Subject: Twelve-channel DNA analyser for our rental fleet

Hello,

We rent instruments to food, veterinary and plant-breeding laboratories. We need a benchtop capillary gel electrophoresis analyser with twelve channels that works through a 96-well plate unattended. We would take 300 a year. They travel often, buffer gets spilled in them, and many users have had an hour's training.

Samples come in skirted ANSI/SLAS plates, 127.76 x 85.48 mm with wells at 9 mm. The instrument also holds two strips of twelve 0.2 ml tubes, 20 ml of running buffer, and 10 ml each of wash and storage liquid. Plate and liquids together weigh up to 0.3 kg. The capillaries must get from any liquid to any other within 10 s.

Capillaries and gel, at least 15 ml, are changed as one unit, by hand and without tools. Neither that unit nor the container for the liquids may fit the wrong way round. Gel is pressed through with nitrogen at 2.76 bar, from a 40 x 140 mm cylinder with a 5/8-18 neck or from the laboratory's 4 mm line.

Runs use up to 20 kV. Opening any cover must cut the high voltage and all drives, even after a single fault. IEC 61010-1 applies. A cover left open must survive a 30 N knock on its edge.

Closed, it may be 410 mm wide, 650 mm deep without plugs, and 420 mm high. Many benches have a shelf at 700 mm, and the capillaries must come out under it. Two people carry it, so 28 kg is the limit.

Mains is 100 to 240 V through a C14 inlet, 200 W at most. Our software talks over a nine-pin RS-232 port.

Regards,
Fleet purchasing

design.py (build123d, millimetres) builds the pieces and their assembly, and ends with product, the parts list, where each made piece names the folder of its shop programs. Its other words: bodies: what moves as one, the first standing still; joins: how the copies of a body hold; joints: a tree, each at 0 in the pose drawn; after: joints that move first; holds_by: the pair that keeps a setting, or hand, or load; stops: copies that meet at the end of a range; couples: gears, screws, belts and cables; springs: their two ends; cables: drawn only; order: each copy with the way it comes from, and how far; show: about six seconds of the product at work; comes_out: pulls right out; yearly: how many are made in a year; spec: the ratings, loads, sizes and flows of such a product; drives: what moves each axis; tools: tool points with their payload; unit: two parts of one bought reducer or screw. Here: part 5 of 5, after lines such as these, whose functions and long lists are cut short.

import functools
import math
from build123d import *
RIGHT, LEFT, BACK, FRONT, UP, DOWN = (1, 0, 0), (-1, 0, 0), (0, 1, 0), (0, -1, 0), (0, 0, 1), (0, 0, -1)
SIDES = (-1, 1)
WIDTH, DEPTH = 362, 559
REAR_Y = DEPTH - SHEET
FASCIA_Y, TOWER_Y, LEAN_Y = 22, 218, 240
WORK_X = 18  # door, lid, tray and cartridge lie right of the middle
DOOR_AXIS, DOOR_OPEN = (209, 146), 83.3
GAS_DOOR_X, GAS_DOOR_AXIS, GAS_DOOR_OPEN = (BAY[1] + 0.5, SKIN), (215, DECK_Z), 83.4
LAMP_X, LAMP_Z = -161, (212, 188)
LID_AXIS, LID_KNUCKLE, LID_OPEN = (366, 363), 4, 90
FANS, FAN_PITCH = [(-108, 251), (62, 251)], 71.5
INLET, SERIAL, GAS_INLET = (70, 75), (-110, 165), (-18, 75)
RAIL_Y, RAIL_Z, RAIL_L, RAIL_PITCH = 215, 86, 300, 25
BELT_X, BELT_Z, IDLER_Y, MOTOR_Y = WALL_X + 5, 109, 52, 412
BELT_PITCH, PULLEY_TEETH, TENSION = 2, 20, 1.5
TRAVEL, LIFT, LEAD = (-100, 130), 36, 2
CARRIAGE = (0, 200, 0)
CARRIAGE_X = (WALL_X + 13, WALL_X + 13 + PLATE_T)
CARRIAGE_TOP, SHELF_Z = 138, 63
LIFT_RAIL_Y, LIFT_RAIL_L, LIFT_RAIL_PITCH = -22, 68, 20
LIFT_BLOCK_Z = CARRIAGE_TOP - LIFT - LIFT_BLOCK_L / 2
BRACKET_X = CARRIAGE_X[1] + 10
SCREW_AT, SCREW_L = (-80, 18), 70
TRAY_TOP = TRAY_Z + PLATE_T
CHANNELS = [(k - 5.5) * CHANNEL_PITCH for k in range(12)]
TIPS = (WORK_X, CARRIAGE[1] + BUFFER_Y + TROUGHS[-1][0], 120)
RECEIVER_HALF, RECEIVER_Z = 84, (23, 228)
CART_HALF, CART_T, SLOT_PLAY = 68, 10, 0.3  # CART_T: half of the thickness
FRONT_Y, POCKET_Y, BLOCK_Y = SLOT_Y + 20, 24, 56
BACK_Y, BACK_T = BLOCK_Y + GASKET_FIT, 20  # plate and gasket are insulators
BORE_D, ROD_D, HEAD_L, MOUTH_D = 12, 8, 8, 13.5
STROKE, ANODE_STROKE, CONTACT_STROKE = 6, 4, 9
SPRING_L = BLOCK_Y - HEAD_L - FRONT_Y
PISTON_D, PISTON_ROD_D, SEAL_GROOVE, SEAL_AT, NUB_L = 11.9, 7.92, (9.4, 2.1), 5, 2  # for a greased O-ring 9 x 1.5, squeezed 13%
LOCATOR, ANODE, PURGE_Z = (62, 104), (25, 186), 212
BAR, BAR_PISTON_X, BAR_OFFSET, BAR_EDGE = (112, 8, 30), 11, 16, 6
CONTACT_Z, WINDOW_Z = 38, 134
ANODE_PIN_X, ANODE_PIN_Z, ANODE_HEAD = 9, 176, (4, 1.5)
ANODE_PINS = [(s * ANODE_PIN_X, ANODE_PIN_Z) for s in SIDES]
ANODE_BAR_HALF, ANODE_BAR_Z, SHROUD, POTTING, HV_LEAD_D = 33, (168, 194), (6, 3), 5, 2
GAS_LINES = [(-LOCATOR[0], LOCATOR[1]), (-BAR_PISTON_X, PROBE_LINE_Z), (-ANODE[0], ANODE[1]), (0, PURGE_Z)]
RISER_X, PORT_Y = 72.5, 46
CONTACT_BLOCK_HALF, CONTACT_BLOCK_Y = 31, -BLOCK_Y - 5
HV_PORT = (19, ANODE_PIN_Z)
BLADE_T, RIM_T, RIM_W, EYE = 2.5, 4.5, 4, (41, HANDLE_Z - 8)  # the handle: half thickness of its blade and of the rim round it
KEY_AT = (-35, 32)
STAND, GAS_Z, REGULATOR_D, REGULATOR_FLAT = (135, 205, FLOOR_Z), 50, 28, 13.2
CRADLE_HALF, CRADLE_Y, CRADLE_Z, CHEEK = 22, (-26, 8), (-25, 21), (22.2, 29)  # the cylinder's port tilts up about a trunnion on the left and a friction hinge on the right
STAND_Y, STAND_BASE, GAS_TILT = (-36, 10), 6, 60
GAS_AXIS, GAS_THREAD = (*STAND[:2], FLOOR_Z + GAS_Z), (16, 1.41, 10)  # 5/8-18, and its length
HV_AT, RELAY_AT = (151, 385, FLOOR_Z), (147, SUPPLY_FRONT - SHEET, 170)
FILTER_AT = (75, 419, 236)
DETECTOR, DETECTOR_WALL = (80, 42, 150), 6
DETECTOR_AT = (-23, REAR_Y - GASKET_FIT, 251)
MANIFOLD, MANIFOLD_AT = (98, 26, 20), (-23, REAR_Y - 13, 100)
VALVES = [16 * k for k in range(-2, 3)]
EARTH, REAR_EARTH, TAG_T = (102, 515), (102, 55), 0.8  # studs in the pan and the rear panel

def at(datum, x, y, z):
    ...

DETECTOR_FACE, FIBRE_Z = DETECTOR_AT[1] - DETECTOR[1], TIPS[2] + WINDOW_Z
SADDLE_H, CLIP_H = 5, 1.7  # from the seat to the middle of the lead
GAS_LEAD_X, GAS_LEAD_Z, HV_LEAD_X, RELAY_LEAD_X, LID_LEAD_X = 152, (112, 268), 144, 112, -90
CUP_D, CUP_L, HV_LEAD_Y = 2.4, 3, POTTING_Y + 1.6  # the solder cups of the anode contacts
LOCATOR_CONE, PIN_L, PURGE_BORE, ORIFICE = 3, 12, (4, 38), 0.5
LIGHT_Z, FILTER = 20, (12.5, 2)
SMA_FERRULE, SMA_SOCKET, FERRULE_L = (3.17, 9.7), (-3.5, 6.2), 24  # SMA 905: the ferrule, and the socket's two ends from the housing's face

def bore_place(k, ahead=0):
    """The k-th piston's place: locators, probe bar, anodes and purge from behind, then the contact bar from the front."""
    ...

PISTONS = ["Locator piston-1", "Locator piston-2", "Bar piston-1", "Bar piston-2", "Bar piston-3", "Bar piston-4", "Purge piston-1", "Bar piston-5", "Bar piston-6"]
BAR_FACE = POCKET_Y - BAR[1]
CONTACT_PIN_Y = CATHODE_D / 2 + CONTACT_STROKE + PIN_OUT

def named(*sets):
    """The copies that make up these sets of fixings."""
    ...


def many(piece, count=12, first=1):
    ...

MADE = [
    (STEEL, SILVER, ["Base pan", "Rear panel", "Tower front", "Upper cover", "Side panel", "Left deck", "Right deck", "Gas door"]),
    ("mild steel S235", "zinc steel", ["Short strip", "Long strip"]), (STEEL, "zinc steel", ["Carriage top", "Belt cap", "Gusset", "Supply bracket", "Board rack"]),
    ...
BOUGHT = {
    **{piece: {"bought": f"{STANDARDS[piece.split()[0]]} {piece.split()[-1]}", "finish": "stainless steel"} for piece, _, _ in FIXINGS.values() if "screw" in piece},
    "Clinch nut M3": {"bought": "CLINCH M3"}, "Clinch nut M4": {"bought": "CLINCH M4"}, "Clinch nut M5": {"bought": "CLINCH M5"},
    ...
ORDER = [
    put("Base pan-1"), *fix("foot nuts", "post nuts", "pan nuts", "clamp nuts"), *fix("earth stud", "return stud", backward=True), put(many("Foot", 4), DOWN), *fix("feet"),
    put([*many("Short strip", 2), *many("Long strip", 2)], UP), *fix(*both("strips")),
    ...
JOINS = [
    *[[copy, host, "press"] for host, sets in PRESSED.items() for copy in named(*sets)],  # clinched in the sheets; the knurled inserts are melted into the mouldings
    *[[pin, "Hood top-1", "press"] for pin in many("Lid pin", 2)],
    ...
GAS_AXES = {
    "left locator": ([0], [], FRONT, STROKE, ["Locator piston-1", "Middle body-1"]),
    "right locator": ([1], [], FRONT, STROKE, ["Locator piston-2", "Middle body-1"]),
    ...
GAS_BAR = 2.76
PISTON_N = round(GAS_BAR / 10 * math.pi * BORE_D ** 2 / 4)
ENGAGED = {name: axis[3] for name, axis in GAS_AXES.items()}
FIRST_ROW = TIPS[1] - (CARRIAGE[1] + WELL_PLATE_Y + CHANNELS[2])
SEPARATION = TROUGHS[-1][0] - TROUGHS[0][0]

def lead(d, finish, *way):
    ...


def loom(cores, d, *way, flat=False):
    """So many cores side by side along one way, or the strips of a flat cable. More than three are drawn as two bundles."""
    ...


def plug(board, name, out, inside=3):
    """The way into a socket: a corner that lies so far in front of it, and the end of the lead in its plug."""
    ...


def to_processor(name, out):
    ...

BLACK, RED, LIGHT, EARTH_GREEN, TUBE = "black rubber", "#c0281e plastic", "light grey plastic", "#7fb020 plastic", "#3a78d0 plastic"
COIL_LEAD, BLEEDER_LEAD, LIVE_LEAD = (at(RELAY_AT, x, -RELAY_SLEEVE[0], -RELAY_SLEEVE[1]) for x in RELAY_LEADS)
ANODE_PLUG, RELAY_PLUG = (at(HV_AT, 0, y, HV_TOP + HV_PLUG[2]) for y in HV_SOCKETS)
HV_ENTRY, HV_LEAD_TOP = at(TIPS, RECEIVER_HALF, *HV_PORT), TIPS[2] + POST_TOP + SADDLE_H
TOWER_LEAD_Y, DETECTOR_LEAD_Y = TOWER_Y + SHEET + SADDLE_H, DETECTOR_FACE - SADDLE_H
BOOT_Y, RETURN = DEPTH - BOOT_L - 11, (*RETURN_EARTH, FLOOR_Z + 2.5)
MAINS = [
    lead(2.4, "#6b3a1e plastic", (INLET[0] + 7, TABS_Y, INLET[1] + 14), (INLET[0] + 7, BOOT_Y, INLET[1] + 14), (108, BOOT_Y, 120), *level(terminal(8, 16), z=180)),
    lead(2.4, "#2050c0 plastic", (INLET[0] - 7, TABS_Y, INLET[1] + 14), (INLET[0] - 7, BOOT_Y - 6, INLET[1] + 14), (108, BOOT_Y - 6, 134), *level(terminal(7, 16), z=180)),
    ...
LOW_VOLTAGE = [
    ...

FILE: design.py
    *[core for name, z in zip(("green", "amber"), LAMP_Z) for core in loom(2, 1, (LAMP_X, TOWER_Y + 18, z), (LAMP_X, 250, z), *to_processor(name, 8))],
]
HIGH_VOLTAGE = [
    lead(HV_LEAD_D, RED, LIVE_LEAD, at(LIVE_LEAD, 0, 0, -16), at(LIVE_LEAD, 0, -16, -16), at(LIVE_LEAD, 0, -16, 18), at(RELAY_PLUG, 0, 0, 24), RELAY_PLUG),
    lead(2, BLACK, BLEEDER_LEAD, at(BLEEDER_LEAD, 0, 0, -18), (120, 380, BLEEDER_LEAD[2] - 18), at(RETURN, 0, -32, 100), at(RETURN, 0, -32, 0), at(RETURN, 0, -15, 0)),
    lead(2, BLACK, (HV_AT[0] - 19, RETURN[1], RETURN[2] + 2 * TAG_T), at(RETURN, 15, 0, 2 * TAG_T)),
    lead(HV_LEAD_D, RED, ANODE_PLUG, at(ANODE_PLUG, 0, 0, 12), *[(HV_LEAD_X, TIPS[1] + BLOCK_Y + SADDLE_H, z) for z in (170, HV_LEAD_TOP)], (HV_LEAD_X, HV_ENTRY[1], HV_LEAD_TOP),
         at(HV_ENTRY, 18, 0, -26), at(HV_ENTRY, 18, 0, 0), at(TIPS, CART_HALF - 4, *HV_PORT), "anodes", *[at(TIPS, x, HV_LEAD_Y, ANODE_PIN_Z) for x in (ANODE_BAR_HALF + 4, ANODE_PIN_X)]),
    lead(HV_LEAD_D, RED, "anodes", *[at(TIPS, x, HV_LEAD_Y, z) for x, z in ANODE_PINS]),
]
for s, name in zip(SIDES, ("left cathodes", "right cathodes")):
    for k, x in enumerate(CHANNELS[6:]):
        riser = [(px + s * (2 * k - 5), py, pz) for px, py, pz in plug("Sense board", name, 10)]
        front, aside = -47 + 1.2 * k, max(x, CONTACT_BLOCK_HALF + 2 + 1.7 * k)  # the inner leads pass under the contact block
        HIGH_VOLTAGE.append(lead(0.8, "white plastic", "contacts", at(TIPS, s * x, -CONTACT_PIN_Y - PIN_L, CONTACT_Z), at(TIPS, s * x, front, CONTACT_Z),
                                 *([at(TIPS, s * aside, front, CONTACT_Z)] if aside > x else []), "frame", at(TIPS, s * aside, front + 4, 70), *riser))
BARB_X, VALVE_Y = TIPS[0] + RECEIVER_HALF + 11, MANIFOLD_AT[1] - MANIFOLD[1] / 2 - 11
GAS = [
    lead(4, TUBE, "gas port", at(GAS_AXIS, 0, CRADLE_Y[0] + 40, 0), at(GAS_AXIS, 0, CRADLE_Y[0] + 57, 0), "frame", (163, 253, 112), (163, 253, FILTER_AT[2] - 22), (163, FILTER_AT[1], FILTER_AT[2] - 22), at(FILTER_AT, 27, 0, -22)),
    lead(4, TUBE, (GAS_INLET[0], DEPTH - 11, GAS_INLET[1]), (GAS_INLET[0], 470, GAS_INLET[1]), (FILTER_AT[0] + 22, 470, GAS_INLET[1]), at(FILTER_AT, 22, 0, -120), at(FILTER_AT, 22, 0, -34)),
    lead(4, TUBE, at(FILTER_AT, -27, 0, -22), at(FILTER_AT, -45, 0, -22), at(FILTER_AT, -45, 50, -22), (55, 480, 106), (55, MANIFOLD_AT[1] + 3.5, 106), at(MANIFOLD_AT, MANIFOLD[0] / 2 + 11, 3.5, 6)),
    *[lead(4, TUBE, (MANIFOLD_AT[0] + x, VALVE_Y, 108), (MANIFOLD_AT[0] + x, 500, 108), (MANIFOLD_AT[0] + x, 500, TIPS[2] + z), (MANIFOLD_AT[0] + x, 372, TIPS[2] + z),
           (129, 372, TIPS[2] + z), (129, TIPS[1] + PORT_Y, TIPS[2] + z), (BARB_X, TIPS[1] + PORT_Y, TIPS[2] + z)) for x, (_, z) in zip(VALVES, reversed(GAS_LINES))],
    lead(4, TUBE, (MANIFOLD_AT[0] + VALVES[4], VALVE_Y, 108), (MANIFOLD_AT[0] + VALVES[4], 500, 108), (MANIFOLD_AT[0] + VALVES[4], 500, 211), (MANIFOLD_AT[0] + VALVES[4], 385, 211),
         (120, 385, 211), (120, 233, 211), (90, TIPS[1] + 2 - BLOCK_Y, 174), at(TIPS, CONTACT_BLOCK_HALF + 11, 2 - BLOCK_Y, CONTACT_Z + BAR_OFFSET)),
]
FERRULE = at(DETECTOR_AT, 0, -DETECTOR[1] - FERRULE_L, LIGHT_Z)
FIBRE_BEND, FAN_IN_L, BUNDLE_PITCH = 40, 74, 0.65


def detection_fibre(k):
    """Behind the back plate the twelve gather into a bundle. It slides through a saddle on the detector, and makes one whole turn on its way to the plug:
    the slack for the probes' stroke and for plugging in."""
    start, u, v = at(TIPS, CHANNELS[k], BACK_Y + BACK_T + STROKE, WINDOW_Z), (k // 3 - 1.5) * BUNDLE_PITCH, (k % 3 - 1) * BUNDLE_PITCH
    y, aside = start[1] + FAN_IN_L, u - CHANNELS[k]
    swing, sweep, middle = 2 * math.atan(aside / FAN_IN_L), DETECTOR_LEAD_Y - y, FERRULE[0] - FIBRE_BEND
    way = [("probes", at(TIPS, CHANNELS[k], BAR_FACE + PIN_L, WINDOW_Z), BACK), ("probes", start, BACK),
           ("probes", at(start, aside / 2, FAN_IN_L / 2, v / 2), (math.sin(swing), math.cos(swing), 0)), ("probes", at(start, aside, FAN_IN_L, v), BACK)]
    turn = [((WORK_X - sweep, y), sweep, 90), *[((middle, DETECTOR_LEAD_Y - FIBRE_BEND), FIBRE_BEND, a) for a in (90, 135, 180)], *[((middle, y), FIBRE_BEND, a) for a in range(180, 361, 45)]]
    for (cx, cy), radius, angle in turn:
        c, s, rise = math.cos(math.radians(angle)), math.sin(math.radians(angle)), FERRULE[2] - FIBRE_Z
        way.append(("frame", (cx + (radius + u) * c, cy + (radius + u) * s, FIBRE_Z + v + rise * (angle - 90) / 270), (-s, c, 0)))
    way.append(("frame", at(FERRULE, u, 0, v), BACK))
    return {"d": 0.6, "finish": "#e07820 plastic", "through": [[body, [round(n, 2) for n in point], [round(n, 3) for n in heading]] for body, point, heading in way]}


FIBRES = [detection_fibre(k) for k in range(len(CHANNELS))]
TETHER = lead(0.8, BLACK, "cartridge", at(TIPS, *KEY_AT, RECEIVER_Z[1] + 19.5), at(TIPS, KEY_AT[0], 23, RECEIVER_Z[1] + 19.5), at(TIPS, KEY_AT[0], 23, EYE[1] + 1),
              at(TIPS, -EYE[0], 10, EYE[1] + 1), at(TIPS, -EYE[0], 0, EYE[1] + 1))

product = {
    "name": "Capillary gel electrophoresis analyser, 12 channels",
    "yearly": 300,
    "pieces": {**{name: {"folder": name.lower().replace(" ", "_"), "material": material, "finish": finish} for material, finish, names in MADE for name in names}, **BOUGHT},
    "bodies": {
        "frame": ["Base pan-1"],
        "carriage": ["Travel block-1", "Carriage plate-1", "Motor shelf-1", "Carriage top-1", "Belt jaw-1", "Belt cap-1", "Lift rail-1", "Lift motor-1", "Home sensor-2", "Cable clamp-2",
                     *named("carriage", "lift rail", "shelf", "lift motor", "carriage top", "belt jaw", "belt cap", "lift sensor", "shelf clamp", "block dowels", "lift dowels")],
        "tray": ["Lift block-1", "Lift bracket-1", "Tray frame-1", "Lift nut-1", "Well plate-1", "Buffer tray-1", *many("Marker strip", 2), *named("lift bracket", "tray", "lift nut")],
        "pulley": ["Travel shaft-1", "Timing pulley-1", *named("pulley")], "idler": ["Idler wheel-1"], "lift screw": ["Lift screw-1"],
        **{name: [*(PISTONS[k] for k in pistons), *(f"Piston seal-{k + 1}" for k in pistons), *rest] for name, (pistons, rest, *_) in GAS_AXES.items()},
        "cartridge": ["Lower body-1", "Middle body-1", "Front cover-1", "Rear cover-1", "Reservoir seal-1", "Reservoir-1", *many("Anode pin", 2), *many("Cathode"),
                      *many("Capillary"), *many("Excitation fibre"), "Groove cap-1", *many("Collecting lens"), *named("reservoir", "lower body"),
                      "Memory key-1"],  # the key hangs on a cord and is pulled from its socket by hand, not by the cartridge
        "lid": ["Lid-1", "Lid magnet-1"], "door": ["Sample door-1", *many("Pivot leaf", 2), "Door magnet-1"], "left fan": ["Fan rotor-1"], "right fan": ["Fan rotor-2"],
        "gas door": ["Gas door-1", *many("Gas hinge leaf", 2), "Gas door magnet-1", *named("leaf studs", "leaf nuts", "gas magnet")],
        "gas port": ["Regulator cradle-1", "Gas regulator-1", *named("regulator"), "Port hinge shaft-1", "Stop pin-1"], "cylinder": ["Nitrogen cylinder-1"],
    },
    "joins": JOINS,
    "joints": [
        {"name": "travel", "type": "slide", "on": "frame", "moves": "carriage", "at": (CARRIAGE_X[0], CARRIAGE[1], RAIL_Z), "axis": BACK, "range": TRAVEL},
        {"name": "lift", "type": "slide", "on": "carriage", "moves": "tray", "at": at(CARRIAGE, BRACKET_X, LIFT_RAIL_Y, LIFT_BLOCK_Z), "axis": UP, "range": [0, LIFT]},
        {"name": "pulley", "type": "hinge", "on": "frame", "moves": "pulley", "at": (BELT_X, MOTOR_Y, BELT_Z), "axis": RIGHT},
        {"name": "idler", "type": "hinge", "on": "frame", "moves": "idler", "at": (BELT_X, IDLER_Y, BELT_Z), "axis": RIGHT},
        {"name": "lift screw", "type": "hinge", "on": "carriage", "moves": "lift screw", "at": at(CARRIAGE, *SCREW_AT, SHELF_Z), "axis": UP},
        *[{"name": name, "type": "slide", "on": "frame", "moves": name, "at": tuple(bore_place(pistons[0], SEAL_AT).position), "axis": way, "range": [0, stroke]}
          for name, (pistons, _, way, stroke, _) in GAS_AXES.items()],
        {"name": "lid", "type": "hinge", "on": "frame", "moves": "lid", "at": (WORK_X, *LID_AXIS), "axis": LEFT, "range": [0, LID_OPEN], "holds_by": "hand"},
        {"name": "door", "type": "hinge", "on": "frame", "moves": "door", "at": (WORK_X, *DOOR_AXIS), "axis": LEFT, "range": [0, DOOR_OPEN], "holds_by": ["Pivot block-1", "Pivot leaf-1"]},
        {"name": "gas door", "type": "hinge", "on": "frame", "moves": "gas door", "at": (STAND[0], *GAS_DOOR_AXIS), "axis": LEFT, "range": [0, GAS_DOOR_OPEN], "holds_by": ["Gas hinge-1", "Gas hinge leaf-1"]},
        {"name": "gas port", "type": "hinge", "on": "frame", "moves": "gas port", "at": GAS_AXIS, "axis": LEFT, "range": [0, GAS_TILT], "holds_by": ["Port hinge-1", "Port hinge shaft-1"], "after": {"gas door": GAS_DOOR_OPEN}},
        {"name": "cylinder", "type": "screw", "on": "gas port", "moves": "cylinder", "at": at(GAS_AXIS, 0, CRADLE_Y[0] - 18, 0), "axis": FRONT, "pitch": GAS_THREAD[1], "range": [0, 7.5 * 360],
         "comes_out": True, "after": {"gas door": GAS_DOOR_OPEN, "gas port": GAS_TILT}},
        {"name": "cartridge", "type": "slide", "on": "frame", "moves": "cartridge", "at": at(TIPS, 0, 0, WINDOW_Z), "axis": UP, "range": [0, 245], "comes_out": True, "holds_by": "hand", "after": {"lid": LID_OPEN}},
        *[{"name": name, "type": "hinge", "on": "frame", "moves": name, "at": (x, REAR_Y - 10, z), "axis": FRONT} for name, (x, z) in zip(("left fan", "right fan"), FANS)],
    ],
    "stops": [
        *[{"joint": "travel", "at": end, "between": ["Travel block-1", buffer]} for end, buffer in zip(TRAVEL, named("buffers"))],
        {"joint": "lift", "at": 0, "between": ["Lift bracket-1", "Motor shelf-1"]}, {"joint": "lift", "at": LIFT, "between": ["Lift block-1", "Carriage top-1"]},
        *[{"joint": name, "at": stroke, "between": pair} for name, (_, _, _, stroke, pair) in GAS_AXES.items()],
        *[{"joint": name, "at": 0, "between": [PISTONS[axis[0][0]], "Contact block-1" if name == "contacts" else "Receiver gasket-1"]} for name, axis in GAS_AXES.items()],
        {"joint": "lid", "at": 0, "between": ["Lid-1", "Hood top-1"]}, {"joint": "lid", "at": LID_OPEN, "between": ["Lid-1", "Hood top-1"]},
        {"joint": "door", "at": 0, "between": ["Sample door-1", "Fascia-1"]}, {"joint": "door", "at": DOOR_OPEN, "between": ["Sample door-1", "Hood front-1"]},
        {"joint": "gas door", "at": 0, "between": ["Gas door-1", "Right deck-1"]}, {"joint": "gas door", "at": GAS_DOOR_OPEN, "between": ["Gas door-1", "Hood front-1"]},
        *[{"joint": "gas port", "at": end, "between": ["Stop pin-1", "Regulator stand-1"]} for end in (0, GAS_TILT)],
        {"joint": "cartridge", "at": 0, "between": ["Lower body-1", "Rest pin-1"]},
    ],
    "couples": [
        {"follows": "pulley", "drive": "travel", "ratio": -360 / (PULLEY_TEETH * BELT_PITCH), "between": ["Timing pulley-1", "Belt jaw-1"], "belt": "Belt-1"},
        {"follows": "idler", "drive": "pulley", "between": ["Idler wheel-1", "Timing pulley-1"], "belt": "Belt-1"},
        {"follows": "lift screw", "drive": "lift", "ratio": -360 / LEAD, "between": ["Lift screw-1", "Lift nut-1"], "unit": True},
    ],
    "springs": [{"copy": f"Piston spring-{k + 1}", "from": ["frame", tuple(bore_place(k, HEAD_L + SPRING_L).position)], "to": [name, tuple(bore_place(k, HEAD_L).position)]}
                for name, axis in GAS_AXES.items() for k in axis[0]],
    "drives": [
        {"joint": "travel", "by": ["Travel motor-1", "Travel shaft-1"], "rated": 20, "peak": 40, "speed": 100},
        {"joint": "lift", "by": ["Lift motor-1", "Lift screw-1"], "rated": 50, "peak": 120, "speed": 20},
        *[{"joint": name, "by": ["Contact block-1" if name == "contacts" else "Receiver block-1", PISTONS[axis[0][0]]],
           "rated": 20 * len(axis[0]), "peak": PISTON_N * len(axis[0]), "speed": 20} for name, axis in GAS_AXES.items()],
        *[{"joint": name, "by": [f"Fan frame-{k}", f"Fan rotor-{k}"], "rated": 0.003, "peak": 0.006, "speed": 18000} for k, name in ((1, "left fan"), (2, "right fan"))],
    ],
    "tools": [{"on": "Tray frame-1", "at": at(CARRIAGE, WORK_X, 20, TRAY_TOP), "payload_kg": 0.3}],
    # Mains, 100 to 240 V, 2 A: inlet with switch and fuse, under a boot, to the supply's covered terminals; earth to its own stud and nut in the pan, on to a stud in the rear panel and to the supply.
    # The steel covers are bonded through their screws, whose seats are masked from the powder.
    # 24 V, 8.3 A from the supply, fused at 4 A on the processor board, which makes 5 V (1 A) and passes on:
    #   motor board: interlocked 24 V, 2.6 A peak, for the travel motor's DRV8825 (1.3 A a phase) and the lift motor's A4988 (0.45 A a phase, which gives the lift's peak force),
    #     and 24 V for its own 5 V (controller, home sensors); the lift's motor and sensor share the flat cable;
    #   five valves (42 mA each), two fans (100 mA each) and the discharge relay (100 mA) on the interlocked 24 V, and the amber lamp, each on a BC817; the green lamp straight on 24 V;
    #   pressure sensor, memory key and sense board (twelve cathode shunts, one multiplexer) on 5 V; RS-232 through a MAX232.
    # 0 to 20 kV, 0.4 mA: module, anode bar, anode pins, gel, cathodes, spring pins, sense board, the supply's minus, and back to the module
    #   by a stud in the pan, which earths that minus, the module's return and the bleeder. The discharge relay hangs on the module's second output.
    #   Both live leads are FEP for 25 kV, potted at one end and with a sealed plug at the other: no live joint lies in the open.
    # Stop: sample door, gas door and lid each have two reed contacts, in two chains. Each chain feeds the coil of one of two relays in series, ahead of a soft start (0.6 A),
    #   and these feed the high-voltage module, the discharge relay, the motor drivers, the valves and the two fans. The controller reads both chains and the voltage behind each contact,
    #   and lets the second relay close only if all four fell at the last opening, so that one stuck reed or welded contact is both harmless and found.
    "cables": [*MAINS, *LOW_VOLTAGE, *HIGH_VOLTAGE, *GAS, *FIBRES, TETHER],
    "order": ORDER,
    "show": [
        {"move": {"travel": TRAVEL[0]}, "seconds": 0.8}, {"move": {"door": 80, "gas door": GAS_DOOR_OPEN, "lid": LID_OPEN}, "seconds": 0.8},
        {"move": {"cartridge": 150, "gas port": GAS_TILT}, "seconds": 0.7}, {"move": {"cartridge": 0, "gas port": 0}, "seconds": 0.7}, {"move": {"door": 0, "gas door": 0, "lid": 0}, "seconds": 0.7},
        {"move": ENGAGED, "seconds": 0.4}, {"move": {"travel": FIRST_ROW}, "seconds": 1.6},
        {"move": {"lift": LIFT}, "seconds": 0.8}, {"move": {"lift": 0}, "seconds": 0.8}, {"move": {"travel": SEPARATION}, "seconds": 0.8},
        {"move": {"lift": LIFT, "left fan": 720, "right fan": 720}, "seconds": 0.8}, {"light": True, "seconds": 0.5},
    ],
    "spec": {"size": [WIDTH, DEPTH, 381], "grams": 23000, "volts": 230, "watts": 200, "loads": [{"in": "Reservoir-1", "bar": GAS_BAR}],
             "flows": [{"of": "nitrogen", "bar": GAS_BAR, "in": at(TIPS, RECEIVER_HALF + 9, PORT_Y, PURGE_Z), "out": at(TIPS, 0, 0, ANODE_PIN_Z), "open": {"purge": STROKE}, "bore": ORIFICE}]},
}
